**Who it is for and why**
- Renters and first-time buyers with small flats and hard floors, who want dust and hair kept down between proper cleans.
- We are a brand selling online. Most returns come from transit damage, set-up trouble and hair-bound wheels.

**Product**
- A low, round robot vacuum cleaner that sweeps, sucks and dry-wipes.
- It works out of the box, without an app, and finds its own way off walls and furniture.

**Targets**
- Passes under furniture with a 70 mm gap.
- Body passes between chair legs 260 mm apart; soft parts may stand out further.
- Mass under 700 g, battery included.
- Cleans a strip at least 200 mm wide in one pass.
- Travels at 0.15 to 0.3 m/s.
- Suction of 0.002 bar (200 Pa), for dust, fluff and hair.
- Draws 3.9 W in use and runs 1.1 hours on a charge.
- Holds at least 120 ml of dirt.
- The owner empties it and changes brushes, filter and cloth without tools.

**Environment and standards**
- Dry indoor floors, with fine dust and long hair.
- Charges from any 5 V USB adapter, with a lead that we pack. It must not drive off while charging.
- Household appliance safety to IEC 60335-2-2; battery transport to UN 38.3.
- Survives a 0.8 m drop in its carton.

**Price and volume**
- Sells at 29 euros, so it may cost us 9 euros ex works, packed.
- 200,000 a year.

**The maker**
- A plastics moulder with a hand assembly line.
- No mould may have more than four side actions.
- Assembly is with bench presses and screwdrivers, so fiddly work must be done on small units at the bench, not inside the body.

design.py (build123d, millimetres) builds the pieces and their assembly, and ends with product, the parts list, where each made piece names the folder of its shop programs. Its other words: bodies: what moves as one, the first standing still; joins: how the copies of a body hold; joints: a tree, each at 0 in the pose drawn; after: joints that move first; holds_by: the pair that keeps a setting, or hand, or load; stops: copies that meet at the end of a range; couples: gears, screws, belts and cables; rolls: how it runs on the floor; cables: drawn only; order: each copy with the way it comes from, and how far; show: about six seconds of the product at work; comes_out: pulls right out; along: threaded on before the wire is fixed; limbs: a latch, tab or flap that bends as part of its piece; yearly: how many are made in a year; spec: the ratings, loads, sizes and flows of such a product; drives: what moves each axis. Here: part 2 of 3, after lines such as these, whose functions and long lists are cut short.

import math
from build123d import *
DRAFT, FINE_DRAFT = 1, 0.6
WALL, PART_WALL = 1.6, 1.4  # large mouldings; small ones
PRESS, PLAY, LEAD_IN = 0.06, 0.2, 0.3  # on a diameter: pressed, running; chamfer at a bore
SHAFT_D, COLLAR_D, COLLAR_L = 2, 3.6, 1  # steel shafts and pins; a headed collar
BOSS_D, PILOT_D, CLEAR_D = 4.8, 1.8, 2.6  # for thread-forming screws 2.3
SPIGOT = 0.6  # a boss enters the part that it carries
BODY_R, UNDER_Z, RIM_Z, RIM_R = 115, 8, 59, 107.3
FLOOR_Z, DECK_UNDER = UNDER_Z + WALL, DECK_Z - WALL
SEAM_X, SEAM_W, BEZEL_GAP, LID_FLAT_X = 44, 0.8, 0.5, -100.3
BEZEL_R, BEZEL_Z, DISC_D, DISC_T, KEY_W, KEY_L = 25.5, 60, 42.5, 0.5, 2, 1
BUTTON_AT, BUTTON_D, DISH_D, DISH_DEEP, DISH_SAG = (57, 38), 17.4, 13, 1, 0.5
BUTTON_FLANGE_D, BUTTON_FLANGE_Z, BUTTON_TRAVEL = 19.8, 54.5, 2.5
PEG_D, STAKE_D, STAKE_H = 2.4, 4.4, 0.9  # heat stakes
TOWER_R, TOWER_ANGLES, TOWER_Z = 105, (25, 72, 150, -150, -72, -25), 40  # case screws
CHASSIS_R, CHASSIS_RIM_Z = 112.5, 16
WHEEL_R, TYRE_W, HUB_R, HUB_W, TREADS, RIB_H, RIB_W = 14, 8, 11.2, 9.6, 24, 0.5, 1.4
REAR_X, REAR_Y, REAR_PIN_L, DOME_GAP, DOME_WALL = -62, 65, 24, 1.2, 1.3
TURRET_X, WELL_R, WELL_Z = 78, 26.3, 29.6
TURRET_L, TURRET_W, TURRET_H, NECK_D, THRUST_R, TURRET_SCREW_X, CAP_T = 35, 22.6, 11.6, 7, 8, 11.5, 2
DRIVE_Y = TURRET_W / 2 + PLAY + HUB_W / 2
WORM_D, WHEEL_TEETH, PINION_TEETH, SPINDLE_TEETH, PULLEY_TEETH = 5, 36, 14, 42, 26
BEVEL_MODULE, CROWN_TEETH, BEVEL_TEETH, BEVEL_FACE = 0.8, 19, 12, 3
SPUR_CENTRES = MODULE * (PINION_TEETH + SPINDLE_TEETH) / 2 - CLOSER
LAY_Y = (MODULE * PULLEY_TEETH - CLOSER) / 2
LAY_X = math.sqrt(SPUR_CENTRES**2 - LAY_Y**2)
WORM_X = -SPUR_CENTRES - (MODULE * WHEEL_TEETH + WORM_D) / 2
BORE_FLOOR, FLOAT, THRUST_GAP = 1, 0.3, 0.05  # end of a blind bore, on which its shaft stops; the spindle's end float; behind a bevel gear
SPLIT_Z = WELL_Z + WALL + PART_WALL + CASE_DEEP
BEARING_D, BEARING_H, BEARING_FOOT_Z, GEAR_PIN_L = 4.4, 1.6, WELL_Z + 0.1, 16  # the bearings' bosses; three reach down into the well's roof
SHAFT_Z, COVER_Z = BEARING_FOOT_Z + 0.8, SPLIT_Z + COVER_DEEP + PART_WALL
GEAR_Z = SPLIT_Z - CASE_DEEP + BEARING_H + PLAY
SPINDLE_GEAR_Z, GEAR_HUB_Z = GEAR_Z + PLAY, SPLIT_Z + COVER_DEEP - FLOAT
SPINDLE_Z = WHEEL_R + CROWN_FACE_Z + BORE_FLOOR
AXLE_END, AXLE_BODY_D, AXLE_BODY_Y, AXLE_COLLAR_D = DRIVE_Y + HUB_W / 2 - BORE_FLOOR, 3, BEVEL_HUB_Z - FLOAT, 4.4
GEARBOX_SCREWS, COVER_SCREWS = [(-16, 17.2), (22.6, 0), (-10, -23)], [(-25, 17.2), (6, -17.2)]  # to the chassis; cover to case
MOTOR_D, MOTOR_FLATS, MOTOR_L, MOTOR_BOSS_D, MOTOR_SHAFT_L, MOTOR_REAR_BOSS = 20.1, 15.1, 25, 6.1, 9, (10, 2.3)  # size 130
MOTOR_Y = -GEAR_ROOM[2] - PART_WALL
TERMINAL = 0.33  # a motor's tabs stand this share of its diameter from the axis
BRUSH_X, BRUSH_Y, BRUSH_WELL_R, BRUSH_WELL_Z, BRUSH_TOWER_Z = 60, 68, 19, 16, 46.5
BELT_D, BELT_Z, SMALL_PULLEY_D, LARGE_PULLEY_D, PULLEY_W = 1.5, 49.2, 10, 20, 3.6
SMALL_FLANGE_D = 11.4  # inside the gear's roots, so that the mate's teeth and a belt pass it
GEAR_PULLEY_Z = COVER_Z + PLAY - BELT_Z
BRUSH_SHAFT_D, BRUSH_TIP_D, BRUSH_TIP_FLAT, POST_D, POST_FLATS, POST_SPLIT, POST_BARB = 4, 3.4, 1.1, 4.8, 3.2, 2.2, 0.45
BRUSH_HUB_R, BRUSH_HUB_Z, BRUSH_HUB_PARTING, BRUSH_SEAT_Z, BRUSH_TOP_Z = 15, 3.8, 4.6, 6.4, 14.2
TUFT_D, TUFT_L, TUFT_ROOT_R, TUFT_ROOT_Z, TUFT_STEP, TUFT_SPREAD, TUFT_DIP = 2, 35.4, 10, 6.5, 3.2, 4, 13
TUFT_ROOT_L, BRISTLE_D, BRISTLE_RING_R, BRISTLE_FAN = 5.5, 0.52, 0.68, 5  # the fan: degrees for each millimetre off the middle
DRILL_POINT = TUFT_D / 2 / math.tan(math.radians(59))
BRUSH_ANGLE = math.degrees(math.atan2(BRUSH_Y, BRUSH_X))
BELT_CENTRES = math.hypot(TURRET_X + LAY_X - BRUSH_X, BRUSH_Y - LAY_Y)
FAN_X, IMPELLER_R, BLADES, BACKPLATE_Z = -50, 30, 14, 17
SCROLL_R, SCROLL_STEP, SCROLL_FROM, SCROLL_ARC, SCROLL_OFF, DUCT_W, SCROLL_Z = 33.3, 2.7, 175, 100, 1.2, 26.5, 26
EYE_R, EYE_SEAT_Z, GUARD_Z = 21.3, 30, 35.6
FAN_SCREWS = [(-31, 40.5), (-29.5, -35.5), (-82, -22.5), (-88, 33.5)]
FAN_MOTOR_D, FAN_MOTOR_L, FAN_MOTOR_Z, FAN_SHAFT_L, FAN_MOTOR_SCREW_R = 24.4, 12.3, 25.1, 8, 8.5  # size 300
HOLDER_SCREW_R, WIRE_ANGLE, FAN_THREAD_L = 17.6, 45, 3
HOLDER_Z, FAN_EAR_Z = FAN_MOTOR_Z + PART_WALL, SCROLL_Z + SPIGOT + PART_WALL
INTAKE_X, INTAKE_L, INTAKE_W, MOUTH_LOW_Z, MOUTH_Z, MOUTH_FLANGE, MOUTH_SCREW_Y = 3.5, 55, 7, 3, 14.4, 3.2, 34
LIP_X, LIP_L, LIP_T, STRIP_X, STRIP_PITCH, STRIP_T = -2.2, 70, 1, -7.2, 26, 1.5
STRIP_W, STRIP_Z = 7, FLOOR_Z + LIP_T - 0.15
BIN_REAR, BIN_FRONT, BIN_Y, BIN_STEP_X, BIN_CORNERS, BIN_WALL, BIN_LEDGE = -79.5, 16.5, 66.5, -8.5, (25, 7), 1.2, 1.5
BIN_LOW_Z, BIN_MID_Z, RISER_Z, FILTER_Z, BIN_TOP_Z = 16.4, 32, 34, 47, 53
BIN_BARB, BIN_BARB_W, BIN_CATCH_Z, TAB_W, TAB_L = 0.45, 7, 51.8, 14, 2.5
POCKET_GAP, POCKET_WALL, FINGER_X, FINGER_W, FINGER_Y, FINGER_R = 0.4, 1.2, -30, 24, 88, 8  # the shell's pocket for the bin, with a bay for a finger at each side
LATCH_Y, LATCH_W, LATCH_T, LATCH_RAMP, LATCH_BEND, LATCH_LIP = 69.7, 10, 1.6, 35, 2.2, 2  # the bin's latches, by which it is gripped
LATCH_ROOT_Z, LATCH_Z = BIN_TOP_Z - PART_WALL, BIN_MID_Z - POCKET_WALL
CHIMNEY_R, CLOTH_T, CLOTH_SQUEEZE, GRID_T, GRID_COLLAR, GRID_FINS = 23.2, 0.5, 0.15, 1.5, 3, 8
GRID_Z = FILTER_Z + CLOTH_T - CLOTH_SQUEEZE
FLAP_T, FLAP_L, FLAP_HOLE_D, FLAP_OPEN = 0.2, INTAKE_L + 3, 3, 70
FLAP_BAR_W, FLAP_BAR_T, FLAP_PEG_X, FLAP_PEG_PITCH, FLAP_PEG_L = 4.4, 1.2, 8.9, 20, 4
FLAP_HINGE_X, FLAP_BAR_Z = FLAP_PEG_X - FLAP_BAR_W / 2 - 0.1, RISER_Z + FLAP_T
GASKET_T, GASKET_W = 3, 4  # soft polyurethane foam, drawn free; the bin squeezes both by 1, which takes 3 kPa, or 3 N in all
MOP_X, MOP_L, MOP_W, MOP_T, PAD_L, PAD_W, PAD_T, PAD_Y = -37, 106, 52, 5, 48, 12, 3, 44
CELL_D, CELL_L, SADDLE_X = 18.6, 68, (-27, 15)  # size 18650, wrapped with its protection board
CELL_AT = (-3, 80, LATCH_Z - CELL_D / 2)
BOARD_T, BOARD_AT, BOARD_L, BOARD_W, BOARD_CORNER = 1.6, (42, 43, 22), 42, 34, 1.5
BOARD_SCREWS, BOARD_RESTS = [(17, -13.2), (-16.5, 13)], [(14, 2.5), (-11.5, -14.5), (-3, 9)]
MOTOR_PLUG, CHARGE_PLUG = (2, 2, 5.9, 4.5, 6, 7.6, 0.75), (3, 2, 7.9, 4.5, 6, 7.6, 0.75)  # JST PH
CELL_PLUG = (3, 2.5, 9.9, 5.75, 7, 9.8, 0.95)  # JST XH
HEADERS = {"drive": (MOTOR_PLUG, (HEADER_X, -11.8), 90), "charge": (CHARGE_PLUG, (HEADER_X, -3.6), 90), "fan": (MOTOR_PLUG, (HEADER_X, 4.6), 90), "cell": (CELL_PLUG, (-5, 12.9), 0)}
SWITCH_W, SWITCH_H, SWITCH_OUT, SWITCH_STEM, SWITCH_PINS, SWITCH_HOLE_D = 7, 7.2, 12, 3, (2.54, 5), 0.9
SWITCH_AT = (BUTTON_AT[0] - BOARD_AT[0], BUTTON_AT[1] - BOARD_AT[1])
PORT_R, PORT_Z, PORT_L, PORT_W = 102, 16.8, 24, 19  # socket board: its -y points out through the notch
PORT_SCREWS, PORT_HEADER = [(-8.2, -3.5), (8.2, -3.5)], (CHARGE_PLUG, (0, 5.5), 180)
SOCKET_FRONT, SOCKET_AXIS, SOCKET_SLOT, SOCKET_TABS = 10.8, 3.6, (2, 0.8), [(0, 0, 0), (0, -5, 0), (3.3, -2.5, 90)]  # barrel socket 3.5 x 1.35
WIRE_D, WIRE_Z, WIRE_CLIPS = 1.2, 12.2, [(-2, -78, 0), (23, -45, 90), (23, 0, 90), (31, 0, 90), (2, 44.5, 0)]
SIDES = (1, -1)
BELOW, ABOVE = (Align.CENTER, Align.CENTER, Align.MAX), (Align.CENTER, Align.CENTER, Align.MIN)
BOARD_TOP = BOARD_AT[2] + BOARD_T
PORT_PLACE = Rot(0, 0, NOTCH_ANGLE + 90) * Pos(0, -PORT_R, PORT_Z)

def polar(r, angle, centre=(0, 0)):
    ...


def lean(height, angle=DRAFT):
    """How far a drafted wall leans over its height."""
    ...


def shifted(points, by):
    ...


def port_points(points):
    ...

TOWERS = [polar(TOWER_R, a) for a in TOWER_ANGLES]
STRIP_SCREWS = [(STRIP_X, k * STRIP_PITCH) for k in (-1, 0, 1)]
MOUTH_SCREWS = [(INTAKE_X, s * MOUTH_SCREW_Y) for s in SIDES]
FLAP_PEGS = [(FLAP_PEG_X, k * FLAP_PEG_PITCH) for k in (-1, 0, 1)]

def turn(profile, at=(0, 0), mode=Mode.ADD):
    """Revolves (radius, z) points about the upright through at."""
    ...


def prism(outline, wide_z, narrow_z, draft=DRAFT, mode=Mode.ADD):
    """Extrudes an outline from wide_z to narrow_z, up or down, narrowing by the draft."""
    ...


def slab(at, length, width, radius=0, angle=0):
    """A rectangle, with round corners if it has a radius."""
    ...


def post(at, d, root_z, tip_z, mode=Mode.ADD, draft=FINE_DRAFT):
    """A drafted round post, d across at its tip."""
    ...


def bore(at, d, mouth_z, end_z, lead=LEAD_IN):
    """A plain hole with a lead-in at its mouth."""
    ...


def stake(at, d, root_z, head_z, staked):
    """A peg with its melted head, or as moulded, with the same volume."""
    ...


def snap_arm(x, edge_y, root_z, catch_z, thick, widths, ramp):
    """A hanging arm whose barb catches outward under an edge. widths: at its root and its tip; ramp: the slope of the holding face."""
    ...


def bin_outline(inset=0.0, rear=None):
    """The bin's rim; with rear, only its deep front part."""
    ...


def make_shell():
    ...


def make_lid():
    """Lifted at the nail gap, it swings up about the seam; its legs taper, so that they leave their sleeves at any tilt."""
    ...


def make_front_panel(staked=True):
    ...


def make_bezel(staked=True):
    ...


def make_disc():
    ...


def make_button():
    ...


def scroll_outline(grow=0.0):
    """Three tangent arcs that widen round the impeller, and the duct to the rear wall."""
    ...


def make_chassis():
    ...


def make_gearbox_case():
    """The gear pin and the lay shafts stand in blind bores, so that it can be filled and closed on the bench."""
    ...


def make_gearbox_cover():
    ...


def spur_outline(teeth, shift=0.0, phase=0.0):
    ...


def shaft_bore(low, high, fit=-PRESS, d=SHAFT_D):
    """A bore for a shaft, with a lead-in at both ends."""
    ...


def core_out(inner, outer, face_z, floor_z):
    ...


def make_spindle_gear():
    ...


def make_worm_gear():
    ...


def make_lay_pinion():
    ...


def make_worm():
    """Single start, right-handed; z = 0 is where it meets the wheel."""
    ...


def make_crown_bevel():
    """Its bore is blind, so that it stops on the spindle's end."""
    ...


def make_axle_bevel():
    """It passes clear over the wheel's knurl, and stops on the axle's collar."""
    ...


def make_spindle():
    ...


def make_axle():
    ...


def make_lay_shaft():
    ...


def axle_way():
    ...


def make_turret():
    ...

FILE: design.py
def make_axle_cap():
    r, way = BEVEL_MODULE * BEVEL_TEETH / 2 + 1.3, axle_way()
    hoods = []
    for grow in PART_WALL, 0:
        with BuildPart() as hood:
            prism(slab((0, 0), TURRET_L, TURRET_W - 2 * (PART_WALL - grow)), 0, -r - 2)
            Cylinder(r + grow, 2 * TURRET_W, rotation=(90, 0, 0), mode=Mode.INTERSECT)
        hoods.append(hood.part)
    with BuildPart() as cap:
        prism(slab((0, 0), TURRET_L, TURRET_W, 4), 0, -CAP_T)
        add(hoods[0])
        add([hoods[1], way], mode=Mode.SUBTRACT)
        for s in SIDES:
            bore((s * TURRET_SCREW_X, 0), BOSS_D + PLAY, 0, -SPIGOT)
            bore((s * TURRET_SCREW_X, 0), CLEAR_D, 0, -CAP_T, 0)
    return cap.part


def wheel_hub(driven):
    r, w = HUB_R, TYRE_W / 2
    half = [(0, HUB_W / 2), (2.5, HUB_W / 2), (2.6, 0.7), (r - 1.4, 0.7), (r - 1.3, w), (r - 0.4, w), (r - 0.05, w - 0.4), (r, 1.2), (r + RIB_H, RIB_W / 2)]
    with BuildPart() as hub:
        turn(half + [(x, -z) for x, z in half[::-1]])
        if driven:  # blind, so that it stops on the axle's end
            bore((0, 0), SHAFT_D - PRESS, -HUB_W / 2, HUB_W / 2 - BORE_FLOOR)
        else:
            shaft_bore(-HUB_W / 2, HUB_W / 2, PLAY)
    return hub.part


def make_driven_hub():
    return wheel_hub(driven=True)


def make_free_hub():
    return wheel_hub(driven=False)


def make_tyre():
    r, w = 0.975 * HUB_R, TYRE_W / 2  # stretched over the hub's rib
    half = [(r + RIB_H, RIB_W / 2), (r, 1.2), (r + 0.03, w), (WHEEL_R - 1.2, w), (WHEEL_R - 0.3, w - 0.9), (WHEEL_R, w - 2.4)]
    with BuildPart() as tyre:
        turn(half + [(x, -z) for x, z in half[::-1]])
        with PolarLocations(WHEEL_R, TREADS, 180 / TREADS):
            Cylinder(0.6, TYRE_W, mode=Mode.SUBTRACT)
    return tyre.part


# Belts and side brushes


def belt_groove(pitch_d):
    with BuildSketch(Plane.XZ) as groove:
        with Locations((pitch_d / 2 + 1.1, 0)):
            SlotCenterToCenter(2, BELT_D + 0.2)
    revolve(groove.sketch, Axis.Z, mode=Mode.SUBTRACT)


def make_gear_pulley():
    w = PULLEY_W / 2
    with BuildPart() as pulley:
        Cylinder(SMALL_FLANGE_D / 2, PULLEY_W)
        belt_groove(SMALL_PULLEY_D)
        prism(spur_outline(PULLEY_TEETH), GEAR_PULLEY_Z, -w, 0)
        core_out(2, 3.3, w, -w + 0.6)
        bore((0, 0), SHAFT_D - PRESS, GEAR_PULLEY_Z, w - BORE_FLOOR)  # blind, so that it stops on the shaft's end
    return pulley.part


def make_brush_pulley():
    w, low = PULLEY_W / 2, BRUSH_TOWER_Z + PLAY - BELT_Z
    with BuildPart() as pulley:
        Cylinder(LARGE_PULLEY_D / 2 + 1, PULLEY_W)
        belt_groove(LARGE_PULLEY_D)
        post((0, 0), 6.4, -w, low)
        with BuildSketch() as windows:
            Circle(LARGE_PULLEY_D / 2 - 2.2)
            Circle(3.4, mode=Mode.SUBTRACT)
            with PolarLocations(0, 2, 45, 180):
                Rectangle(LARGE_PULLEY_D, 1.5, mode=Mode.SUBTRACT)
        prism(windows.sketch, w, -w, mode=Mode.SUBTRACT)
        with BuildSketch(Plane.XY.offset(low)):  # D-bore, pressed on the brush shaft
            Circle((BRUSH_TIP_D - PRESS) / 2)
            with Locations((0, BRUSH_TIP_FLAT)):
                Rectangle(BRUSH_TIP_D, 2, align=(Align.CENTER, Align.MIN), mode=Mode.SUBTRACT)
        extrude(amount=w - low, mode=Mode.SUBTRACT)
        bore((0, 0), STAKE_D + 0.4, w, w - STAKE_H, 0)
    return pulley.part


def make_brush_shaft(staked=True):
    r, tip, top = POST_D / 2, BRUSH_SEAT_Z - 2.4, BELT_Z + PULLEY_W / 2 - STAKE_H
    collar_z = BRUSH_WELL_Z - PLAY
    with BuildPart() as stem:
        turn([(0, tip), (r - 0.5, tip), (r + POST_BARB, BRUSH_SEAT_Z - 0.9), (r + POST_BARB, BRUSH_SEAT_Z - POST_BARB), (r, BRUSH_SEAT_Z), (r, BRUSH_TOP_Z), (0, BRUSH_TOP_Z)])
        Box(3 * POST_D, POST_FLATS, 3 * BRUSH_TOP_Z, mode=Mode.INTERSECT)
        with BuildSketch(Plane.XZ):  # split, so that the barbs can give
            with Locations((0, tip)):
                SlotOverall(2 * (BRUSH_TOP_Z - 0.1 - tip), POST_SPLIT, rotation=90)
        extrude(amount=POST_D, both=True, mode=Mode.SUBTRACT)
        turn([(0, BRUSH_TOP_Z), (4.2, BRUSH_TOP_Z), (4.2, collar_z), (BRUSH_SHAFT_D / 2, collar_z), (BRUSH_TIP_D / 2, BRUSH_TOWER_Z), (BRUSH_TIP_D / 2, top - LEAD_IN), (BRUSH_TIP_D / 2 - LEAD_IN, top), (0, top)])
        with Locations((0, BRUSH_TIP_FLAT, BRUSH_TOWER_Z + PLAY)):
            Box(BRUSH_SHAFT_D, 2, 2 * PULLEY_W, align=(Align.CENTER, Align.MIN, Align.MIN), mode=Mode.SUBTRACT)
        stake((0, 0), 2, top - LEAD_IN, top, staked)  # keeps the pulley on when a brush is pulled off
    return stem.part


TUFT_PLACES = [Rot(0, 0, side) * Pos(TUFT_ROOT_R, k * TUFT_STEP, TUFT_ROOT_Z) * Rot(0, 0, k * TUFT_SPREAD) * Rot(0, 90 + TUFT_DIP, 0) for side in (0, 180) for k in (-1, 0, 1)]
BRUSH_PLACES = [Pos(BRUSH_X, s * BRUSH_Y) * Rot(0, 0, 90 + s * BRUSH_ANGLE) for s in SIDES]


def make_brush_hub(drilled=True):
    r, low, seat = BRUSH_HUB_R, BRUSH_HUB_Z, BRUSH_SEAT_Z
    with BuildPart() as hub:
        turn([(0, seat), (4, seat), (4.3, low), (r - 0.8, low), (r, BRUSH_HUB_PARTING), (r - 0.15, 11), (r - 1.5, 11), (r - 1.65, low + 1.5), (5.7, low + 1.5), (5.4, seat + 1.4), (3.9, seat + 1.4),
              (3.8, BRUSH_TOP_Z - 0.1), (0, BRUSH_TOP_Z - 0.1)])
        with BuildSketch() as pads:  # stock for the tufts' holes
            Circle(r - 1)
            Rectangle(2 * r, 2 * TUFT_STEP + 5, mode=Mode.INTERSECT)
            Rectangle(2 * TUFT_ROOT_R - 4, 2 * r, mode=Mode.SUBTRACT)
        prism(pads.sketch, low + 1, TUFT_ROOT_Z + 1.8)
        with BuildSketch() as socket:
            Circle(POST_D / 2 + 0.1)
            Rectangle(2 * POST_D, POST_FLATS + PLAY, mode=Mode.INTERSECT)
        prism(socket.sketch, BRUSH_TOP_Z, seat, FINE_DRAFT, Mode.SUBTRACT)
        if drilled:
            with Locations(*TUFT_PLACES):
                Cylinder(TUFT_D / 2, 8, align=(Align.CENTER, Align.CENTER, Align.MIN), mode=Mode.SUBTRACT)
                Cone(0, TUFT_D / 2, DRILL_POINT, align=(Align.CENTER, Align.CENTER, Align.MAX), mode=Mode.SUBTRACT)
    return hub.part


def make_tuft():
    """As fitted: straight, it would reach 1.5 under the floor, which bends the bristles up."""
    start, dip = TUFT_ROOT_L - 0.5, math.radians(TUFT_DIP)
    with BuildPart() as tuft:
        Cylinder(TUFT_D / 2 + 0.05, TUFT_ROOT_L, align=ABOVE)
        for x, y in [(0, 0), *[polar(BRISTLE_RING_R, 19 + 60 * k) for k in range(6)]]:
            fall = TUFT_ROOT_Z - start * math.sin(dip) - x * math.cos(dip) - BRISTLE_D / 2
            bent = math.degrees(dip - math.asin(fall / (TUFT_L - start)))
            with Locations(Location((x, y, start), (-y * BRISTLE_FAN, -bent, 0))):
                Cylinder(BRISTLE_D / 2, TUFT_L - start, align=ABOVE)
    return tuft.part


# Fan; holder and impeller have their origin on its axis


def wire_notch():
    with BuildPart() as notch:
        prism(slab(polar(FAN_MOTOR_D / 2 + 1, WIRE_ANGLE), 5, 5, angle=WIRE_ANGLE), FLOOR_Z, FLOOR_Z + 3, 3)
    return notch.part


def make_motor_holder():
    r, boss_z, notch = FAN_MOTOR_D / 2 + 0.15, BACKPLATE_Z - 0.8, wire_notch()
    with BuildPart() as holder:
        turn([(0, FLOOR_Z), (r + PART_WALL + 0.25, FLOOR_Z), (r + PART_WALL, HOLDER_Z - 0.6), (r + PART_WALL - 0.6, HOLDER_Z), (0, HOLDER_Z)])
        prism(slab((0, 0), 1.4, 2 * HOLDER_SCREW_R), FLOOR_Z, boss_z)
        turn([(0, FLOOR_Z), (r + 0.25, FLOOR_Z), (r, FAN_MOTOR_Z), (0, FAN_MOTOR_Z)], mode=Mode.SUBTRACT)
        add(notch, mode=Mode.SUBTRACT)
        bore((0, 0), 6.1, FAN_MOTOR_Z, HOLDER_Z)  # face of a 300 motor: boss 6, two M2 at 17
        for s in SIDES:
            post((0, s * HOLDER_SCREW_R), BOSS_D, FLOOR_Z, boss_z)
            bore((0, s * HOLDER_SCREW_R), PILOT_D, FLOOR_Z, boss_z)
            bore(polar(s * FAN_MOTOR_SCREW_R, WIRE_ANGLE + 90), 2.3, FAN_MOTOR_Z, HOLDER_Z, 0)
    return holder.part


def make_impeller():
    """Backward-curved blades; it turns anticlockwise, seen from above."""
    r, low, t, dome_r = IMPELLER_R, BACKPLATE_Z, 1.2, FAN_MOTOR_D / 2 + 2.8
    dome_z, hub_z, top = HOLDER_Z + 2.4, HOLDER_Z + 0.4, FAN_MOTOR_Z + FAN_SHAFT_L
    blade_z = EYE_SEAT_Z - PART_WALL - 0.9
    with BuildSketch() as section:
        SlotArc(Edge.make_three_point_arc(polar(19.5, 0), polar(24.6, -9), polar(r - 0.8, -24)), t)
    with BuildPart() as blade:
        prism(section.sketch, low + t, blade_z)
        turn([(r - 4, blade_z), (r, SCROLL_Z - 1.2), (r, blade_z)], mode=Mode.SUBTRACT)
    with BuildPart() as impeller:
        turn([(dome_r, low), (r, low), (r - 0.1, low + t), (dome_r + t + 1, low + t), (dome_r + t, low + t + 1), (dome_r + t - 0.2, dome_z - 1), (dome_r - 1.2, dome_z + t), (2.6, dome_z + t), (2.4, top), (0, top),
              (0, hub_z), (2.5, hub_z), (2.6, dome_z), (dome_r - 1.7, dome_z), (dome_r - 0.2, dome_z - 1.5)])
        with PolarLocations(0, BLADES):
            add(blade.part)
        bore((0, 0), SHAFT_D - PRESS, hub_z, top)
    return impeller.part


def make_fan_cover():
    at, top, under, r = (FAN_X, 0), SCROLL_Z + PART_WALL, EYE_SEAT_Z - PART_WALL, IMPELLER_R
    with BuildPart() as cover:
        with BuildSketch(Plane.XY.offset(SCROLL_Z)):
            add(scroll_outline(PART_WALL + 0.1))
            Circle(CHASSIS_R - 0.4, mode=Mode.INTERSECT)
        extrude(amount=PART_WALL)
        for (x, y), root in zip(FAN_SCREWS, (245, 120, 35, -65)):
            with BuildSketch(Plane.XY.offset(SCROLL_Z)):
                SlotCenterPoint(polar(2.5, root, (x, y)), (x, y), 7.6)
            extrude(amount=FAN_EAR_Z - SCROLL_Z)
            bore((x, y), BOSS_D + PLAY, SCROLL_Z, SCROLL_Z + SPIGOT, 0)
            bore((x, y), CLEAR_D, SCROLL_Z, FAN_EAR_Z, 0)
        turn([(0, top), (r + 0.9, top), (r - 2.6, EYE_SEAT_Z), (EYE_R + 1.4, EYE_SEAT_Z), (EYE_R + 1.3, GUARD_Z - 0.5), (EYE_R + 0.8, GUARD_Z), (0, GUARD_Z)], at)
        turn([(0, SCROLL_Z), (r + 0.4, SCROLL_Z), (r - 3.2, under), (EYE_R + 0.1, under), (EYE_R, GUARD_Z - PART_WALL), (0, GUARD_Z - PART_WALL)], at, Mode.SUBTRACT)
        with BuildSketch(Plane(origin=(*at, GUARD_Z))):  # guard: slanted spokes and a ring
            Circle(EYE_R - 0.4)
            Circle(13.6, mode=Mode.SUBTRACT)
            Circle(12.4)
            Circle(5, mode=Mode.SUBTRACT)
            with PolarLocations(3.5, 7):
                Rectangle(EYE_R, 1.2, rotation=35, align=(Align.MIN, Align.CENTER), mode=Mode.SUBTRACT)
        extrude(amount=-PART_WALL, mode=Mode.SUBTRACT)
        prism(slab(polar(38.8, WIRE_ANGLE, at), 1.5, 4.7, angle=WIRE_ANGLE), SCROLL_Z, FLOOR_Z + 2.6, FINE_DRAFT)  # tongue that shuts the wire slot
    return cover.part


def make_eye_gasket():
    with BuildPart() as gasket:
        with BuildSketch():
            Circle(CHIMNEY_R + GASKET_W)
            Circle(CHIMNEY_R, mode=Mode.SUBTRACT)
        extrude(amount=GASKET_T)
    return gasket.part


# Intake, bin and mop


def intake_outline(grow=0.0):
    return slab((INTAKE_X, 0), INTAKE_W + 2 * grow, INTAKE_L + 2 * grow, 2 + grow)


def make_intake_mouth():
    under = MOUTH_Z - PART_WALL
    with BuildPart() as mouth:
        prism(intake_outline(PART_WALL), under, MOUTH_LOW_Z)
        with BuildSketch(Plane.XY.offset(under)):
            add(intake_outline(MOUTH_FLANGE))
            with Locations((INTAKE_X, 0)):
                SlotCenterToCenter(2 * MOUTH_SCREW_Y, 7, rotation=90)
        extrude(amount=PART_WALL)
        prism(intake_outline(), MOUTH_Z, MOUTH_LOW_Z, mode=Mode.SUBTRACT)
        for at in MOUTH_SCREWS:
            bore(at, CLEAR_D, under, MOUTH_Z, 0)
    return mouth.part


def make_mouth_gasket():
    with BuildPart() as gasket:
        with BuildSketch():
            add(intake_outline(MOUTH_FLANGE))
            add(intake_outline(), mode=Mode.SUBTRACT)
        extrude(amount=GASKET_T)
    return gasket.part


def make_scraper_lip():
    front, rear = LIP_X + LIP_T / 2, STRIP_X - STRIP_W / 2
    with BuildPart() as lip:
        prism(slab(((front + rear) / 2, 0), front - rear, LIP_L), FLOOR_Z, FLOOR_Z + LIP_T, 0)
        prism(slab((LIP_X, 0), LIP_T, LIP_L), FLOOR_Z, 0.3, FINE_DRAFT)
        for at in STRIP_SCREWS:
            bore(at, BOSS_D, FLOOR_Z, FLOOR_Z + LIP_T, 0)
    return lip.part


def make_clamp_strip():
    with BuildPart() as strip:
        prism(slab((STRIP_X, 0), STRIP_W, LIP_L, 2), STRIP_Z, STRIP_Z + STRIP_T, 0)
        for at in STRIP_SCREWS:
            post(at, BOSS_D - 0.2, STRIP_Z, FLOOR_Z)  # limits the squeeze on the lip
            bore(at, CLEAR_D, FLOOR_Z, STRIP_Z + STRIP_T, 0)
    return strip.part


def catch_window(side):
    """The window in the bin's rim for a barb of its lid, at the front (side 1) or the rear (-1)."""
    with BuildPart() as window:
        with Locations(((BIN_FRONT if side > 0 else BIN_REAR) + side * 3, 0, BIN_CATCH_Z)):
            Box(9, BIN_BARB_W + 1, 2.2, align=BELOW)
    return window.part


def make_bin():
    t, fan, windows = BIN_WALL, (FAN_X, 0), [catch_window(s) for s in SIDES]
    latch = snap_arm(FINGER_X, LATCH_Y, LATCH_ROOT_Z, LATCH_Z, LATCH_T, (LATCH_W, LATCH_W - 1), LATCH_RAMP)
    with BuildPart() as tub:
        prism(slab((FINGER_X, 0), LATCH_W + 4, 2 * (LATCH_Y + LATCH_LIP), 1.5), BIN_TOP_Z, LATCH_ROOT_Z, 0)  # lips for the fingertips, from which the latches hang
        for grow, mode in (t, Mode.ADD), (0, Mode.SUBTRACT):
            inset, band_z = t - grow, FILTER_Z - grow
            prism(bin_outline(inset), BIN_TOP_Z, band_z, mode=mode)
            prism(bin_outline(inset + BIN_LEDGE), band_z, BIN_MID_Z + t - grow, mode=mode)
            prism(bin_outline(inset + BIN_LEDGE + lean(FILTER_Z - BIN_MID_Z - t), BIN_STEP_X + inset), BIN_MID_Z + t - grow, BIN_LOW_Z + t - grow, mode=mode)
        add([latch, latch.mirror(Plane.XZ)])
        add(windows, mode=Mode.SUBTRACT)
        # riser over the intake, with sockets for the flap bar on its front wall
        prism(intake_outline(t), BIN_LOW_Z + t, RISER_Z)
        for at in FLAP_PEGS:
            post(at, FLAP_BAR_W, BIN_LOW_Z + t, RISER_Z)
            bore(at, PEG_D - PRESS, RISER_Z, RISER_Z - FLAP_PEG_L)
            post(at, PEG_D - 0.4, RISER_Z - FLAP_PEG_L, BIN_LOW_Z + t, Mode.SUBTRACT)
        prism(intake_outline(), BIN_LOW_Z, RISER_Z, mode=Mode.SUBTRACT)
        # chimney over the fan
        post(fan, 2 * (CHIMNEY_R + t - 0.2), BIN_MID_Z + t, FILTER_Z)
        turn([(0, BIN_MID_Z), (CHIMNEY_R + LEAD_IN, BIN_MID_Z), (CHIMNEY_R, BIN_MID_Z + LEAD_IN), (CHIMNEY_R - 0.2, FILTER_Z), (0, FILTER_Z)], fan, Mode.SUBTRACT)
    return tub.part


def make_flap():
    """Limp silicone sheet, held ahead of the riser: the air lifts its rear edge and throws the dirt back into the bin."""
    rear, front = INTAKE_X - INTAKE_W / 2 - BIN_WALL - 0.3, FLAP_PEG_X + 1.5 * FLAP_HOLE_D
    with BuildPart() as flap:
        with BuildSketch():
            add(slab(((rear + front) / 2, 0), front - rear, FLAP_L, 2))
            with Locations(*FLAP_PEGS):
                Circle(FLAP_HOLE_D / 2, mode=Mode.SUBTRACT)
        extrude(amount=FLAP_T)
    return flap.part


def make_flap_bar():
    """Its pegs are welded into the bin by ultrasound; it clamps the flap's front edge, and gives it a straight hinge."""
    r = PEG_D / 2
    with BuildPart() as bar:
        prism(slab((FLAP_PEG_X, 0), FLAP_BAR_W, FLAP_L, 1), 0, FLAP_BAR_T)
        for at in FLAP_PEGS:
            turn([(0, 0), (r, 0), (r, LEAD_IN - FLAP_PEG_L), (r - LEAD_IN, -FLAP_PEG_L), (0, -FLAP_PEG_L)], at)
    return bar.part


def filter_outline(hole_r):
    with BuildSketch() as outline:
        add(bin_outline(BIN_WALL + 0.3))
        with Locations((FAN_X, 0)):
            Circle(hole_r, mode=Mode.SUBTRACT)
    return outline.sketch


def make_filter_cloth():
    with BuildPart() as cloth:
        extrude(filter_outline(CHIMNEY_R - 0.3), CLOTH_T)
    return cloth.part


def make_filter_grid():
    with BuildSketch() as windows:
        add(bin_outline(BIN_WALL + 3.5))
        with Locations((FAN_X, 0)):
            Circle(CHIMNEY_R + 2.5, mode=Mode.SUBTRACT)
            Rectangle(2 * CHIMNEY_R, 2 * CHIMNEY_R + 5, align=(Align.MAX, Align.CENTER), mode=Mode.SUBTRACT)
            Rectangle(2 * BIN_Y, 2 * CHIMNEY_R + 5, align=(Align.MAX, Align.CENTER), mode=Mode.SUBTRACT)
        with Locations(*[(x, 0) for x in (FAN_X, -22, -4)]):
            Rectangle(1.6, 2 * BIN_Y, mode=Mode.SUBTRACT)
        with Locations(*[(0, y) for y in (-42, -16, 16, 42)]):
            Rectangle(4 * BIN_Y, 1.6, mode=Mode.SUBTRACT)
    with BuildPart() as grid:
        r = CHIMNEY_R - 0.35
        extrude(filter_outline(r - 1.1), GRID_T)
        turn([(r - 1.1, 0), (r, 0), (r - 0.05, LEAD_IN - GRID_COLLAR), (r - 0.05 - LEAD_IN, -GRID_COLLAR), (r - 1.05, -GRID_COLLAR)], (FAN_X, 0))  # collar: it plugs into the chimney
        extrude(windows.faces().filter_by(lambda window: window.area > 150), GRID_T, dir=(0, 0, 1), mode=Mode.SUBTRACT)
    return grid.part


def make_bin_lid():
    """Its rim and a ring of fins squeeze the filter cloth onto the ledge and the chimney; suction presses it down further."""
    t, grid_top = BIN_WALL, GRID_Z + GRID_T
    with BuildPart() as lid:
        with BuildSketch(Plane.XY.offset(BIN_TOP_Z)):
            add(bin_outline())
            with Locations((BIN_REAR, 0)):
                SlotOverall(TAB_W, 2 * TAB_L, rotation=90)  # thumb tab
        extrude(amount=t)
        prism(bin_outline(t + PLAY / 2), BIN_TOP_Z, grid_top)
        prism(bin_outline(2 * t + PLAY), grid_top, BIN_TOP_Z, mode=Mode.SUBTRACT)
        for k in range(GRID_FINS):
            angle = 360 * (k + 0.5) / GRID_FINS
            prism(slab(polar(CHIMNEY_R + 0.6, angle, (FAN_X, 0)), 3.6, 1.1, angle=angle), BIN_TOP_Z, grid_top)
        with BuildSketch(Plane.XZ):  # a square hook at the front, and at the rear a barb that cams out under the thumb
            for s, wall, ramp in (1, BIN_FRONT - t, 0), (-1, BIN_REAR + t, 1):
                crest_z = BIN_CATCH_Z - ramp * BIN_BARB
                barb = [(-0.3, BIN_CATCH_Z - 2.2), (BIN_BARB, crest_z - 0.5), (BIN_BARB, crest_z), (-0.3, BIN_CATCH_Z + ramp * 0.3)]
                Polygon(*[(wall + s * x, z) for x, z in barb][::s], align=None)
        extrude(amount=BIN_BARB_W / 2, both=True)
    return lid.part


def make_mop():
    with BuildPart() as mop:
        extrude(slab((0, 0), MOP_W, MOP_L, 6), MOP_T)
    return mop.part


def make_hook_pad():
    with BuildPart() as pad:
        extrude(slab((0, 0), PAD_L, PAD_W, 1), PAD_T)
    return pad.part


# Boards


def header_pins(kind, at, angle):
    pins, pitch = kind[:2]
    return [polar((k - (pins - 1) / 2) * pitch, angle, at) for k in range(pins)]


def make_main_board():
    with BuildPart() as board:
        with BuildSketch():
            RectangleRounded(BOARD_L, BOARD_W, BOARD_CORNER)
            with Locations(*BOARD_SCREWS):
                Circle(CLEAR_D / 2, mode=Mode.SUBTRACT)
            for kind, at, angle in HEADERS.values():
                with Locations(*header_pins(kind, at, angle)):
                    Circle(kind[-1] / 2, mode=Mode.SUBTRACT)
            with Locations(SWITCH_AT), GridLocations(*SWITCH_PINS, 3, 2):
                Circle(SWITCH_HOLE_D / 2, mode=Mode.SUBTRACT)
        extrude(amount=BOARD_T)
    return board.part

def make_socket_board():
    with BuildPart() as board:
        with BuildSketch():
            RectangleRounded(PORT_L, PORT_W, BOARD_CORNER)
            with Locations(*PORT_SCREWS):
                Circle(CLEAR_D / 2, mode=Mode.SUBTRACT)
            with Locations(*header_pins(*PORT_HEADER)):
                Circle(CHARGE_PLUG[-1] / 2, mode=Mode.SUBTRACT)
            with Locations(*[Location((-x, y), angle) for x, y, angle in SOCKET_TABS]):  # the socket hangs under the board
                SlotOverall(*SOCKET_SLOT, mode=Mode.SUBTRACT)
        extrude(amount=BOARD_T)
    return board.part


# Bought parts


def can_motor(d, flats, length, cap, tabs, boss_d, boss_h, rear_boss, screws=()):
    with BuildPart() as motor:
        for shrink, top, long in (0, 0, length - cap), (1, cap - length, cap):
            with BuildSketch(Plane.XY.offset(top)):
                Circle((d - shrink) / 2)
                if flats:
                    Rectangle(d + 1, flats - shrink, mode=Mode.INTERSECT)
            extrude(amount=-long)
        fillet(motor.faces().sort_by(Axis.Z)[-1].edges(), 0.9)
        Cylinder(boss_d / 2, boss_h, align=ABOVE)
        Cylinder(SHAFT_D / 2 + 0.02, 2 * boss_h + 2, mode=Mode.SUBTRACT)
        with Locations((0, 0, -length)):
            Cylinder(rear_boss[0] / 2, rear_boss[1], align=BELOW)
            with GridLocations(2 * TERMINAL * d, 0, 2, 1):
                Box(0.4, d / 10, tabs, align=BELOW)
        for x in screws:
            with Locations((x, 0)):
                Cylinder(1, FAN_THREAD_L, align=BELOW, mode=Mode.SUBTRACT)
    return motor.part


def pin(low, high):
    with BuildPart() as rod:
        with Locations((0, 0, low)):
            Cylinder(SHAFT_D / 2, high - low, align=ABOVE)
        chamfer(rod.edges().filter_by(GeomType.CIRCLE), 0.2)
    return rod.part


def make_drive_motor():
    return can_motor(MOTOR_D, MOTOR_FLATS, MOTOR_L, 5, 3, MOTOR_BOSS_D, 1.6, MOTOR_REAR_BOSS)


def make_drive_motor_shaft():
    return pin(-2.5, MOTOR_SHAFT_L)


def make_fan_motor():
    return can_motor(FAN_MOTOR_D, None, FAN_MOTOR_L, 2.5, 2.5, 6, 1.2, (6, 1.2), (-FAN_MOTOR_SCREW_R, FAN_MOTOR_SCREW_R))


def make_fan_motor_shaft():
    return pin(-2.1, FAN_SHAFT_L)


def make_wheel_pin():
    return pin(0, REAR_PIN_L)


def make_gear_pin():
    return pin(0, GEAR_PIN_L)


def make_belt():
    r1, r2 = SMALL_PULLEY_D / 2, LARGE_PULLEY_D / 2
    a = math.degrees(math.asin((r2 - r1) / BELT_CENTRES))
    small, large = polar(r1, 90 + a), polar(r2, 90 + a, (BELT_CENTRES, 0))
    with BuildPart() as belt:
        with BuildLine() as middle:
            Line(small, large)
            ThreePointArc(large, (BELT_CENTRES + r2, 0), (large[0], -large[1]))
            Line((large[0], -large[1]), (small[0], -small[1]))
            ThreePointArc((small[0], -small[1]), (-r1, 0), small)
        with BuildSketch(Plane(origin=(*small, 0), z_dir=(*polar(1, a), 0))):
            Circle(BELT_D / 2)
        sweep(path=middle.wire())
    return belt.part


def make_cell():
    with BuildPart() as cell:
        Cylinder(CELL_D / 2, CELL_L)
        fillet(cell.edges().filter_by(GeomType.CIRCLE), 0.8)
    return cell.part


def pan_screw(d, length, head_d, head_h, tip_d, tip_l):
    r = head_d / 2
    with BuildPart() as screw:
        turn([(0, -length), (tip_d / 2, -length), (d / 2, tip_l - length), (d / 2, 0), (r, 0), (r, 0.55 * head_h), (0.66 * r, head_h), (0, head_h)])
        for angle in 0, 90:  # cross recess
            with BuildSketch(Plane.XZ.rotated((0, 0, angle))):
                Polygon((-0.55 * r, head_h), (-0.15 * r, 0.35 * head_h), (0.15 * r, 0.35 * head_h), (0.55 * r, head_h), align=None)
            extrude(amount=0.12 * r, both=True, mode=Mode.SUBTRACT)
    return screw.part


def make_screw():
    return pan_screw(2.3, 8, 4.4, 1.9, 0.5, 1.84)


def make_case_screw():
    return pan_screw(2.6, 10, 4.9, 2.15, 0.5, 2.08)


def make_motor_screw():
    return pan_screw(2, 3, 4, 1.6, 1.5, 0.24)


def make_switch():
    with BuildPart() as body:
        Box(SWITCH_W, SWITCH_W, SWITCH_H, align=ABOVE)
        chamfer(body.faces().sort_by(Axis.Z)[-1].edges(), 0.3)
        with Locations((0, 0, SWITCH_H)):
            Box(SWITCH_STEM + 0.2, SWITCH_STEM + 0.2, 3, mode=Mode.SUBTRACT)
        with Locations((0, 0, SWITCH_H - 0.7)):
            Box(SWITCH_STEM + 1.2, SWITCH_STEM + 1.2, BUTTON_TRAVEL + 1.2, align=BELOW, mode=Mode.SUBTRACT)
        with GridLocations(*SWITCH_PINS, 3, 2):
            Box(0.6, 0.3, 3.5, align=BELOW)
    return body.part


def make_switch_stem():
    with BuildPart() as stem:
        with Locations((0, 0, SWITCH_H - 1.75)):
            Box(SWITCH_STEM + 1, SWITCH_STEM + 1, 1, align=ABOVE)
            Box(SWITCH_STEM, SWITCH_STEM, SWITCH_OUT - SWITCH_H + 1.75, align=ABOVE)
        chamfer(stem.faces().sort_by(Axis.Z)[-1].edges(), 0.3)
    return stem.part


def make_socket():
    with BuildPart() as body:
        with Locations((0, -SOCKET_FRONT, 0)):
            Box(6.4, 2.5, 6.5, align=(Align.CENTER, Align.MIN, Align.MIN))
            Box(6.4, 11.5, SOCKET_AXIS, align=(Align.CENTER, Align.MIN, Align.MIN))
        with Locations(Location((0, -SOCKET_FRONT, SOCKET_AXIS), (90, 0, 0))):
            Cylinder(2.6, 11.5, align=BELOW)
            Cylinder(3.9 / 2, 8.5, align=BELOW, mode=Mode.SUBTRACT)
            with Locations((0, 0, -1)):
                Cylinder(1.3 / 2, 8, align=BELOW)
        with Locations(*[Location((x, y), angle) for x, y, angle in SOCKET_TABS]):
            Box(1.6, 0.3, 3, align=BELOW)
    return body.part


def jst_header(kind):
    pins, pitch, length, width, height = kind[:5]
    with BuildPart() as header:
        Box(length, width, height, align=ABOVE)
        with Locations((0, 0, 1.4)):
            Box(length - 1.1, width - 1.1, height, align=ABOVE, mode=Mode.SUBTRACT)
            Box(1, width, height, align=(Align.CENTER, Align.MIN, Align.MIN), mode=Mode.SUBTRACT)  # keyway
        with GridLocations(pitch, 0, pins, 1):
            Box(pitch / 4, pitch / 4, 3.4, align=BELOW)
    return header.part


def jst_plug(kind):
    length, width, height, mated = kind[2:6]
    with BuildPart() as plug:
        with Locations((0, 0, 1.4)):
            Box(length - 1.1 + PRESS, width - 1.1, height - 1.4, align=ABOVE)
            Box(0.9, width / 2 - 0.05, height - 1.4, align=(Align.CENTER, Align.MIN, Align.MIN))  # key
        with Locations((0, 0, height)):
            Box(length - 0.1, width, mated - height, align=ABOVE)
    return plug.part


def make_header():
    return jst_header(MOTOR_PLUG)


def make_plug():
    return jst_plug(MOTOR_PLUG)


def make_charge_header():
    return jst_header(CHARGE_PLUG)


def make_charge_plug():
    return jst_plug(CHARGE_PLUG)


def make_cell_header():
    return jst_header(CELL_PLUG)


def make_cell_plug():
    return jst_plug(CELL_PLUG)


def mesh_phase(toward, teeth, mate_teeth, mate_phase=0.0):
    """The turn that lays a gear's gap on the tooth of its mate; toward points from the mate to the gear."""
    return toward + 180 + 180 / teeth + (toward - mate_phase) * mate_teeth / teeth


if __name__ == "__main__":
    flip, along_y = Rot(180, 0, 0), Rot(-90, 0, 0)
    axle_at, gearbox_at = Pos(TURRET_X, 0, WHEEL_R), Pos(TURRET_X, 0, SPLIT_Z)
    lay_x, fan_motor_at = TURRET_X + LAY_X, Pos(FAN_X, 0, FAN_MOTOR_Z) * Rot(0, 0, WIRE_ANGLE + 90)
    motor_at = gearbox_at * Pos(WORM_X, MOTOR_Y) * along_y
    lay_phase = mesh_phase(-math.degrees(math.atan2(LAY_Y, LAY_X)), PINION_TEETH, SPINDLE_TEETH)
    belts = [Pos(lay_x, s * LAY_Y, BELT_Z) * Rot(0, 0, s * math.degrees(math.atan2(BRUSH_Y - LAY_Y, BRUSH_X - lay_x))) for s in SIDES]
    wheels = [Pos(x, y, WHEEL_R) * Rot(math.copysign(90, -y), 0, 0) for x, y in ((TURRET_X, -DRIVE_Y), (TURRET_X, DRIVE_Y), (REAR_X, REAR_Y), (REAR_X, -REAR_Y))]
    on_board = {name: Pos(*BOARD_AT) * Location((*at, BOARD_T), angle) for name, (_, at, angle) in HEADERS.items()}
    motor_plugs, charge_plugs = [on_board["drive"], on_board["fan"]], [on_board["charge"], PORT_PLACE * Location((*PORT_HEADER[1], BOARD_T), PORT_HEADER[2])]
    screws = [
        *[gearbox_at * Pos(*at, PART_WALL) for at in GEARBOX_SCREWS],  # 1 to 3
        *[axle_at * Pos(s * TURRET_SCREW_X, 0, -CAP_T) * flip for s in SIDES],  # 4, 5
        *[Pos(FAN_X, s * HOLDER_SCREW_R, UNDER_Z) * flip for s in SIDES],  # 6, 7
        *[Pos(*at, FAN_EAR_Z) for at in FAN_SCREWS],  # 8 to 11
        *[Pos(*at, BOARD_TOP) for at in shifted(BOARD_SCREWS, BOARD_AT)],  # 12, 13
        *[PORT_PLACE * Pos(*at, BOARD_T) for at in PORT_SCREWS],  # 14, 15
        *[gearbox_at * Pos(*at, PART_WALL) for at in COVER_SCREWS],  # 16, 17
        *[Pos(*at, STRIP_Z + STRIP_T) for at in STRIP_SCREWS],  # 18 to 20
        *[Pos(*at, MOUTH_Z) for at in MOUTH_SCREWS],  # 21, 22
    ]
    tyre, driven_hub, free_hub, wheel_pin, lay_shaft, gear_pulley = make_tyre(), make_driven_hub(), make_free_hub(), make_wheel_pin(), make_lay_shaft(), make_gear_pulley()
    belt, brush_pulley, brush_shaft, brush_hub, tuft = make_belt(), make_brush_pulley(), make_brush_shaft(), make_brush_hub(), make_tuft()
    header, plug, charge_header, charge_plug, hook_pad = make_header(), make_plug(), make_charge_header(), make_charge_plug(), make_hook_pad()
    screw, case_screw, motor_screw = make_screw(), make_case_screw(), make_motor_screw()
    assembly = Compound(children=[
        Pos(0, 0, 0) * make_chassis(),  # Chassis-1
        Pos(0, 0, 0) * make_shell(),  # Shell-1
        Pos(0, 0, 0) * make_lid(),  # Lid-1
        Pos(0, 0, 0) * make_front_panel(),  # Front panel-1
        Pos(SEAM_X, 0) * make_bezel(),  # Bezel-1
        Pos(SEAM_X, 0, BEZEL_Z - DISC_T) * make_disc(),  # Disc-1
        Pos(*BUTTON_AT) * make_button(),  # Button-1
        gearbox_at * make_gearbox_case(),  # Gearbox case-1
        gearbox_at * make_gearbox_cover(),  # Gearbox cover-1
        motor_at * make_drive_motor(),  # Drive motor-1
        motor_at * make_drive_motor_shaft(),  # Drive motor shaft-1
        gearbox_at * Pos(WORM_X, 0) * along_y * make_worm(),  # Worm-1
        Pos(TURRET_X - SPUR_CENTRES, 0, GEAR_Z) * make_worm_gear(),  # Worm gear-1
        Pos(TURRET_X - SPUR_CENTRES, 0, SHAFT_Z) * make_gear_pin(),  # Gear pin-1
        Pos(TURRET_X, 0, SPINDLE_Z) * make_spindle(),  # Spindle-1
        Pos(TURRET_X, 0, SPINDLE_GEAR_Z) * make_spindle_gear(),  # Spindle gear-1
        Pos(lay_x, -LAY_Y, GEAR_Z) * Rot(0, 0, lay_phase) * make_lay_pinion(),  # Lay pinion-1
        *[Pos(lay_x, s * LAY_Y, SHAFT_Z) * lay_shaft for s in SIDES],  # Lay shaft
        Pos(lay_x, LAY_Y, BELT_Z) * Rot(0, 0, mesh_phase(90, PULLEY_TEETH, PULLEY_TEETH)) * gear_pulley,  # Gear pulley-1
        Pos(lay_x, -LAY_Y, BELT_Z) * gear_pulley,  # Gear pulley-2
        axle_at * make_turret(),  # Turret-1
        axle_at * make_axle_cap(),  # Axle cap-1
        axle_at * Rot(0, 0, 90) * make_crown_bevel(),  # Crown bevel-1
        axle_at * along_y * Rot(0, 0, 270 - 180 / BEVEL_TEETH) * make_axle_bevel(),  # Axle bevel-1
        axle_at * Pos(0, -AXLE_END) * along_y * make_axle(),  # Axle-1
        *[place * driven_hub for place in wheels[:2]],  # Driven hub
        *[place * free_hub for place in wheels[2:]],  # Free hub
        *[place * tyre for place in wheels],  # Tyre
        *[place * Pos(0, 0, -REAR_PIN_L / 2) * wheel_pin for place in wheels[2:]],  # Wheel pin
        *[place * belt for place in belts],  # Belt
        *[place * Pos(0, 0, BELT_Z) * brush_pulley for place in BRUSH_PLACES],  # Brush pulley
        *[place * brush_shaft for place in BRUSH_PLACES],  # Brush shaft
        *[place * brush_hub for place in BRUSH_PLACES],  # Brush hub
        *[place * hole * tuft for place in BRUSH_PLACES for hole in TUFT_PLACES],  # Tuft
        Pos(FAN_X, 0) * make_motor_holder(),  # Motor holder-1
        fan_motor_at * make_fan_motor(),  # Fan motor-1
        fan_motor_at * make_fan_motor_shaft(),  # Fan motor shaft-1
        Pos(FAN_X, 0) * make_impeller(),  # Impeller-1
        Pos(0, 0, 0) * make_fan_cover(),  # Fan cover-1
        Pos(FAN_X, 0, EYE_SEAT_Z) * make_eye_gasket(),  # Eye gasket-1
        Pos(0, 0, 0) * make_intake_mouth(),  # Intake mouth-1
        Pos(0, 0, MOUTH_Z) * make_mouth_gasket(),  # Mouth gasket-1
        Pos(0, 0, 0) * make_scraper_lip(),  # Scraper lip-1
        Pos(0, 0, 0) * make_clamp_strip(),  # Clamp strip-1
        Pos(0, 0, 0) * make_bin(),  # Bin-1
        Pos(0, 0, RISER_Z) * make_flap(),  # Flap-1
        Pos(0, 0, FLAP_BAR_Z) * make_flap_bar(),  # Flap bar-1
        Pos(0, 0, GRID_Z - CLOTH_T) * make_filter_cloth(),  # Filter cloth-1
        Pos(0, 0, GRID_Z) * make_filter_grid(),  # Filter grid-1
        Pos(0, 0, 0) * make_bin_lid(),  # Bin lid-1
        *[Pos(MOP_X, s * PAD_Y, UNDER_Z - PAD_T) * hook_pad for s in SIDES],  # Hook pad
        Pos(MOP_X, 0, UNDER_Z - PAD_T - MOP_T) * make_mop(),  # Mop-1
        Pos(*CELL_AT) * Rot(0, 90, 0) * make_cell(),  # Cell-1
        Pos(*BOARD_AT) * make_main_board(),  # Main board-1
        Pos(*BUTTON_AT, BOARD_TOP) * make_switch(),  # Switch-1
        Pos(*BUTTON_AT, BOARD_TOP) * make_switch_stem(),  # Switch stem-1
        PORT_PLACE * make_socket_board(),  # Socket board-1
        PORT_PLACE * Rot(0, 180, 0) * make_socket(),  # Socket-1
        *[place * header for place in motor_plugs],  # Header
        *[place * plug for place in motor_plugs],  # Plug
        *[place * charge_header for place in charge_plugs],  # Charge header
        *[place * charge_plug for place in charge_plugs],  # Charge plug
        on_board["cell"] * make_cell_header(),  # Cell header-1
        on_board["cell"] * make_cell_plug(),  # Cell plug-1
        *[place * screw for place in screws],  # Screw
        *[Pos(*at, TOWER_Z - WALL) * flip * case_screw for at in TOWERS],  # Case screw
        *[fan_motor_at * Pos(s * FAN_MOTOR_SCREW_R, 0, PART_WALL) * motor_screw for s in SIDES],  # Motor screw
    ])


# Wiring


def lead(finish, points, first, last):
    """One wire through its points; first and last are the ways in which it leaves and arrives."""
    steps = [(Vector(b) - Vector(a)).normalized() for a, b in zip(points, points[1:])]
    ways = [Vector(first), *[a + b for a, b in zip(steps, steps[1:])], Vector(last)]
    return {"d": WIRE_D, "finish": finish, "through": [["body", list(p), list(w.normalized())] for p, w in zip(points, ways)]}


def harness(header, route, tails, last):
    """Wires from a plug on the main board, side by side along the route, then each to its own end: plus, minus, and on top of them a third for a signal."""
    wires, kind = [], HEADERS[header][0]
    for n, (colour, (x, y), tail) in enumerate(zip(("red plastic", "black plastic", "white plastic"), shifted(header_pins(*HEADERS[header]), BOARD_AT), tails)):
        beside = []
        for k, point in enumerate(route):
            run = Vector(route[min(k + 1, len(route) - 1)]) - Vector(route[max(k - 1, 0)])
            across = Vector(-run.Y, run.X).normalized() * (0.5 - n) if n < 2 else Vector(0, 0, 1)
            beside.append(tuple(Vector(point) + across * WIRE_D))
        wires.append(lead(colour, [(x, y, BOARD_TOP + kind[5]), *beside, *tail], (0, 0, 1), last))
    return wires


def clip(k):
    return (*WIRE_CLIPS[k][:2], WIRE_Z)


drive_tabs = [(TURRET_X + WORM_X + s * TERMINAL * MOTOR_D, MOTOR_Y - MOTOR_L - 3, SPLIT_Z) for s in SIDES]
fan_tabs = [(*polar(s * TERMINAL * FAN_MOTOR_D, WIRE_ANGLE + 90, (FAN_X, 0)), FLOOR_Z + 1.4) for s in (-1, 1)]
fan_way = [(*polar(r, WIRE_ANGLE, (FAN_X, 0)), FLOOR_Z + 1.4) for r in (46, 38, 24, 13, 8)]
port_pins = [(*at, PORT_Z + BOARD_T + CHARGE_PLUG[5]) for at in port_points(header_pins(*PORT_HEADER))]
cell_leads = [(CELL_AT[0] + CELL_L / 2, CELL_AT[1] + k * WIRE_D, CELL_AT[2] + 5) for k in (-1, 0, 1)]


def names(piece, *numbers):
    return [f"{piece}-{n}" for n in numbers]


def made(name, material, finish, **more):
    return {name: {"folder": name.lower().replace(" ", "_"), "material": material, "finish": finish, **more}}


def bought(name, sold_as, material, finish, grams, **more):
    return {name: {"bought": sold_as, "material": material, "finish": finish, "grams": grams, **more}}


def put(copies, way=None, travel=40, **more):
    return {"put": [copies] if isinstance(copies, str) else copies, **({"from": list(way), "travel": travel} if way else {}), **more}


def hinge(name, at, axis, on="body", **more):
    return {"name": name, "type": "hinge", "on": on, "moves": name, "at": list(at), "axis": list(axis), **more}


UP, DOWN, LEFT, RIGHT = (0, 0, 1), (0, 0, -1), (0, 1, 0), (0, -1, 0)
POM, STEEL, SATIN, BLACK, WHITE = "acetal (POM)", "cold-heading steel C10C", "#262628 plastic", "black plastic", "white plastic"
DRIVE_MOTOR = "small brushed DC motor 130, 3.7 V, 13000 rpm, knurled shaft"
FAN_MOTOR = "small brushed DC motor 300, 3.7 V 2 W, 12000 rpm, knurled shaft"
SWITCH = "PCB push switch 7 x 7, momentary"
CELL = "lithium-ion cell 18650, 3.7 V, 1200 mAh, wrapped, with protection circuit (trips at 5 A), 10k NTC thermistor and three leads"
BOARD_HEADERS = ["Header-1", "Header-2", "Cell header-1", "Charge header-1"]
PLUGS = ["Plug-1", "Plug-2", "Cell plug-1", "Charge plug-1", "Charge plug-2"]

product = {
    "name": "Slim round sweeping robot vacuum cleaner",
    "yearly": 200000,
    "pieces": {
        **made("Chassis", "ABS", BLACK),
        **made("Shell", "ABS", SATIN),
        **made("Lid", "ABS", SATIN),
        **made("Front panel", "ABS", SATIN, set=True),
        **made("Bezel", "ABS", SATIN, set=True),
        **made("Disc", "aluminium 5052-H32", "aluminium"),
        **made("Button", "PC", SATIN),  # smoked, so that the lamps glow through it
        **made("Gearbox case", POM, BLACK),
        **made("Gearbox cover", POM, BLACK),
        **made("Worm", POM, WHITE),
        **made("Worm gear", "PA6", WHITE),
        **made("Spindle gear", POM, WHITE),
        **made("Lay pinion", "PA6", WHITE),
        **made("Crown bevel", POM, WHITE),
        **made("Axle bevel", "PA6", WHITE),
        **made("Gear pulley", POM, WHITE),
        **made("Spindle", STEEL, "nickel"),
        **made("Lay shaft", STEEL, "nickel"),
        **made("Axle", STEEL, "nickel"),
        **made("Turret", POM, BLACK),
        **made("Axle cap", "ABS", BLACK),
        **made("Driven hub", POM, BLACK),
        **made("Free hub", POM, BLACK),
        **made("Tyre", "TPE", "dark grey rubber"),
        **made("Brush pulley", POM, BLACK),
        **made("Brush shaft", POM, BLACK, set=True),
        **made("Brush hub", "PP", BLACK),
        **made("Motor holder", "ABS", BLACK),
        **made("Impeller", "PP", WHITE),
        **made("Fan cover", "ABS", BLACK),
        **made("Eye gasket", "foam", "dark grey foam"),
        **made("Intake mouth", "ABS", "light grey plastic"),
        **made("Mouth gasket", "foam", "dark grey foam"),
        **made("Scraper lip", "TPE", "light grey rubber"),
        **made("Clamp strip", "ABS", BLACK),
        **made("Bin", "ABS", "dark grey plastic"),
        **made("Flap", "silicone", "light grey rubber"),
        **made("Flap bar", "ABS", "dark grey plastic"),
        **made("Filter cloth", "fabric", "white fabric"),
        **made("Filter grid", "PP", BLACK),
        **made("Bin lid", "ABS", "dark grey plastic"),
        **made("Mop", "fabric", "white fabric"),
        **made("Main board", "FR4", "green"),
        **made("Socket board", "FR4", "green"),
        **bought("Drive motor", DRIVE_MOTOR, "steel", "zinc steel", 16.6),
        **bought("Drive motor shaft", DRIVE_MOTOR, "steel", "steel", 0.27),
        **bought("Fan motor", FAN_MOTOR, "steel", "zinc steel", 21.6,
                 threads=[{"male": False, "d": 2, "pitch": 0.4, "from": [s * FAN_MOTOR_SCREW_R, 0, 0], "to": [s * FAN_MOTOR_SCREW_R, 0, -FAN_THREAD_L]} for s in SIDES]),
        **bought("Fan motor shaft", FAN_MOTOR, "steel", "steel", 0.24),
        **bought("Belt", "round drive belt 1.5 mm, endless, 176 long", "polyurethane", "light grey rubber", 0.37, flexible=True),
        **bought("Tuft", "nylon bristle tuft 2 x 35", "PA6", BLACK, 0.07, flexible=True),
        **bought("Hook pad", "hook-and-loop pad 48 x 12, both halves, the hooks self-adhesive", "fabric", "white fabric", 0.3),
        **bought("Switch", SWITCH, "pa66", "grey plastic", 0.6),
        **bought("Switch stem", SWITCH, "pom", WHITE, 0.1),
        **bought("Socket", "DC barrel socket 3.5 x 1.35 with break contact, for boards, 12 V 1 A", "pbt", BLACK, 0.57),
        **bought("Header", "JST PH header B2B-PH-K, 2 A", "pa66", WHITE, 0.15),
        **bought("Plug", "JST PH plug PHR-2, 2 A", "pa66", WHITE, 0.1),
        **bought("Charge header", "JST PH header B3B-PH-K, 2 A", "pa66", WHITE, 0.2),
        **bought("Charge plug", "JST PH plug PHR-3, 2 A", "pa66", WHITE, 0.15),
        **bought("Cell header", "JST XH header B3B-XH-A, 3 A", "pa66", WHITE, 0.35),
        **bought("Cell plug", "JST XH plug XHP-3, 3 A", "pa66", WHITE, 0.2),
        **bought("Cell", CELL, "steel", "#8a63b8 plastic", 38),
        "Gear pin": {"bought": f"ISO2338 2x{GEAR_PIN_L}"},
        "Wheel pin": {"bought": f"ISO2338 2x{REAR_PIN_L}"},
        "Screw": {"bought": "TAPPING 2.3x8"},
        "Case screw": {"bought": "TAPPING 2.6x10"},
        "Motor screw": {"bought": "ISO7045 M2x3"},  # bought with a locking patch on the thread
    },
    "bodies": {
        "body": ["Chassis-1"],
        "drive rotor": ["Drive motor shaft-1", "Worm-1"],
        "worm gear": ["Worm gear-1"],
        "spindle": ["Spindle-1", "Spindle gear-1", "Crown bevel-1"],
        "turret": ["Turret-1", "Axle cap-1", *names("Screw", 4, 5)],
        "axle": ["Axle-1", "Axle bevel-1", *names("Driven hub", 1, 2), *names("Tyre", 1, 2)],
        "left wheel": ["Free hub-1", "Tyre-3"],
        "right wheel": ["Free hub-2", "Tyre-4"],
        "idler": ["Lay shaft-1", "Gear pulley-1"],
        "lay shaft": ["Lay shaft-2", "Gear pulley-2", "Lay pinion-1"],
        "left brush": ["Brush shaft-1", "Brush pulley-1", "Brush hub-1", *names("Tuft", *range(1, 7))],
        "right brush": ["Brush shaft-2", "Brush pulley-2", "Brush hub-2", *names("Tuft", *range(7, 13))],
        "fan": ["Fan motor shaft-1", "Impeller-1"],
        "button": ["Button-1", "Switch stem-1"],
        "lid": ["Lid-1"],
        "bin": ["Bin-1", "Flap-1", "Flap bar-1", "Filter cloth-1", "Filter grid-1", "Bin lid-1"],
    },
    "joins": [
        ["Front panel-1", "Shell-1", "stake"], ["Bezel-1", "Shell-1", "stake"], ["Disc-1", "Bezel-1", "glue"],
        # These shafts are knurled where a part is pressed on; they are drawn smooth
        ["Worm-1", "Drive motor shaft-1", "press"], ["Impeller-1", "Fan motor shaft-1", "press"],
        ["Spindle gear-1", "Spindle-1", "press"], ["Crown bevel-1", "Spindle-1", "press"],
        ["Axle bevel-1", "Axle-1", "press"], ["Lay pinion-1", "Lay shaft-2", "press"],
        *[join for n in (1, 2) for join in ([f"Driven hub-{n}", "Axle-1", "press"], [f"Gear pulley-{n}", f"Lay shaft-{n}", "press"])],
        ["Gear pin-1", "Gearbox case-1", "press"], ["Button-1", "Switch stem-1", "press"],  # smooth: they carry no torque, and cannot get out
        *[join for n in (1, 2) for join in (
            [f"Tyre-{n}", f"Driven hub-{n}", "press"], [f"Tyre-{n + 2}", f"Free hub-{n}", "press"],  # stretched over a rib
            [f"Brush shaft-{n}", f"Brush pulley-{n}", "stake"], [f"Brush hub-{n}", f"Brush shaft-{n}", "snap"], [f"Wheel pin-{n}", "Chassis-1", "snap"],
            [f"Hook pad-{n}", "Chassis-1", "glue"], ["Mop-1", f"Hook pad-{n}", "sew"])],  # the loop half is sewn on, and peels off the hooks with the mop
        *[[f"Tuft-{n + 1}", f"Brush hub-{n // 6 + 1}", "press"] for n in range(12)],  # each is driven in with a wire anchor that bites into the hub
        ["Eye gasket-1", "Fan cover-1", "glue"], ["Mouth gasket-1", "Intake mouth-1", "glue"],
        ["Flap bar-1", "Bin-1", "weld"], ["Filter cloth-1", "Filter grid-1", "weld"],
        ["Bin lid-1", "Bin-1", "snap"],  # the thumb tab lifts it off for emptying, and the filter then comes out
        ["Switch-1", "Main board-1", "solder"], ["Socket-1", "Socket board-1", "solder"],
        *[[header, "Main board-1", "solder"] for header in BOARD_HEADERS], ["Charge header-2", "Socket board-1", "solder"],
        *[[plug, header, "press"] for plug, header in zip(PLUGS, [*BOARD_HEADERS, "Charge header-2"])],  # held by the connector's own detent
    ],
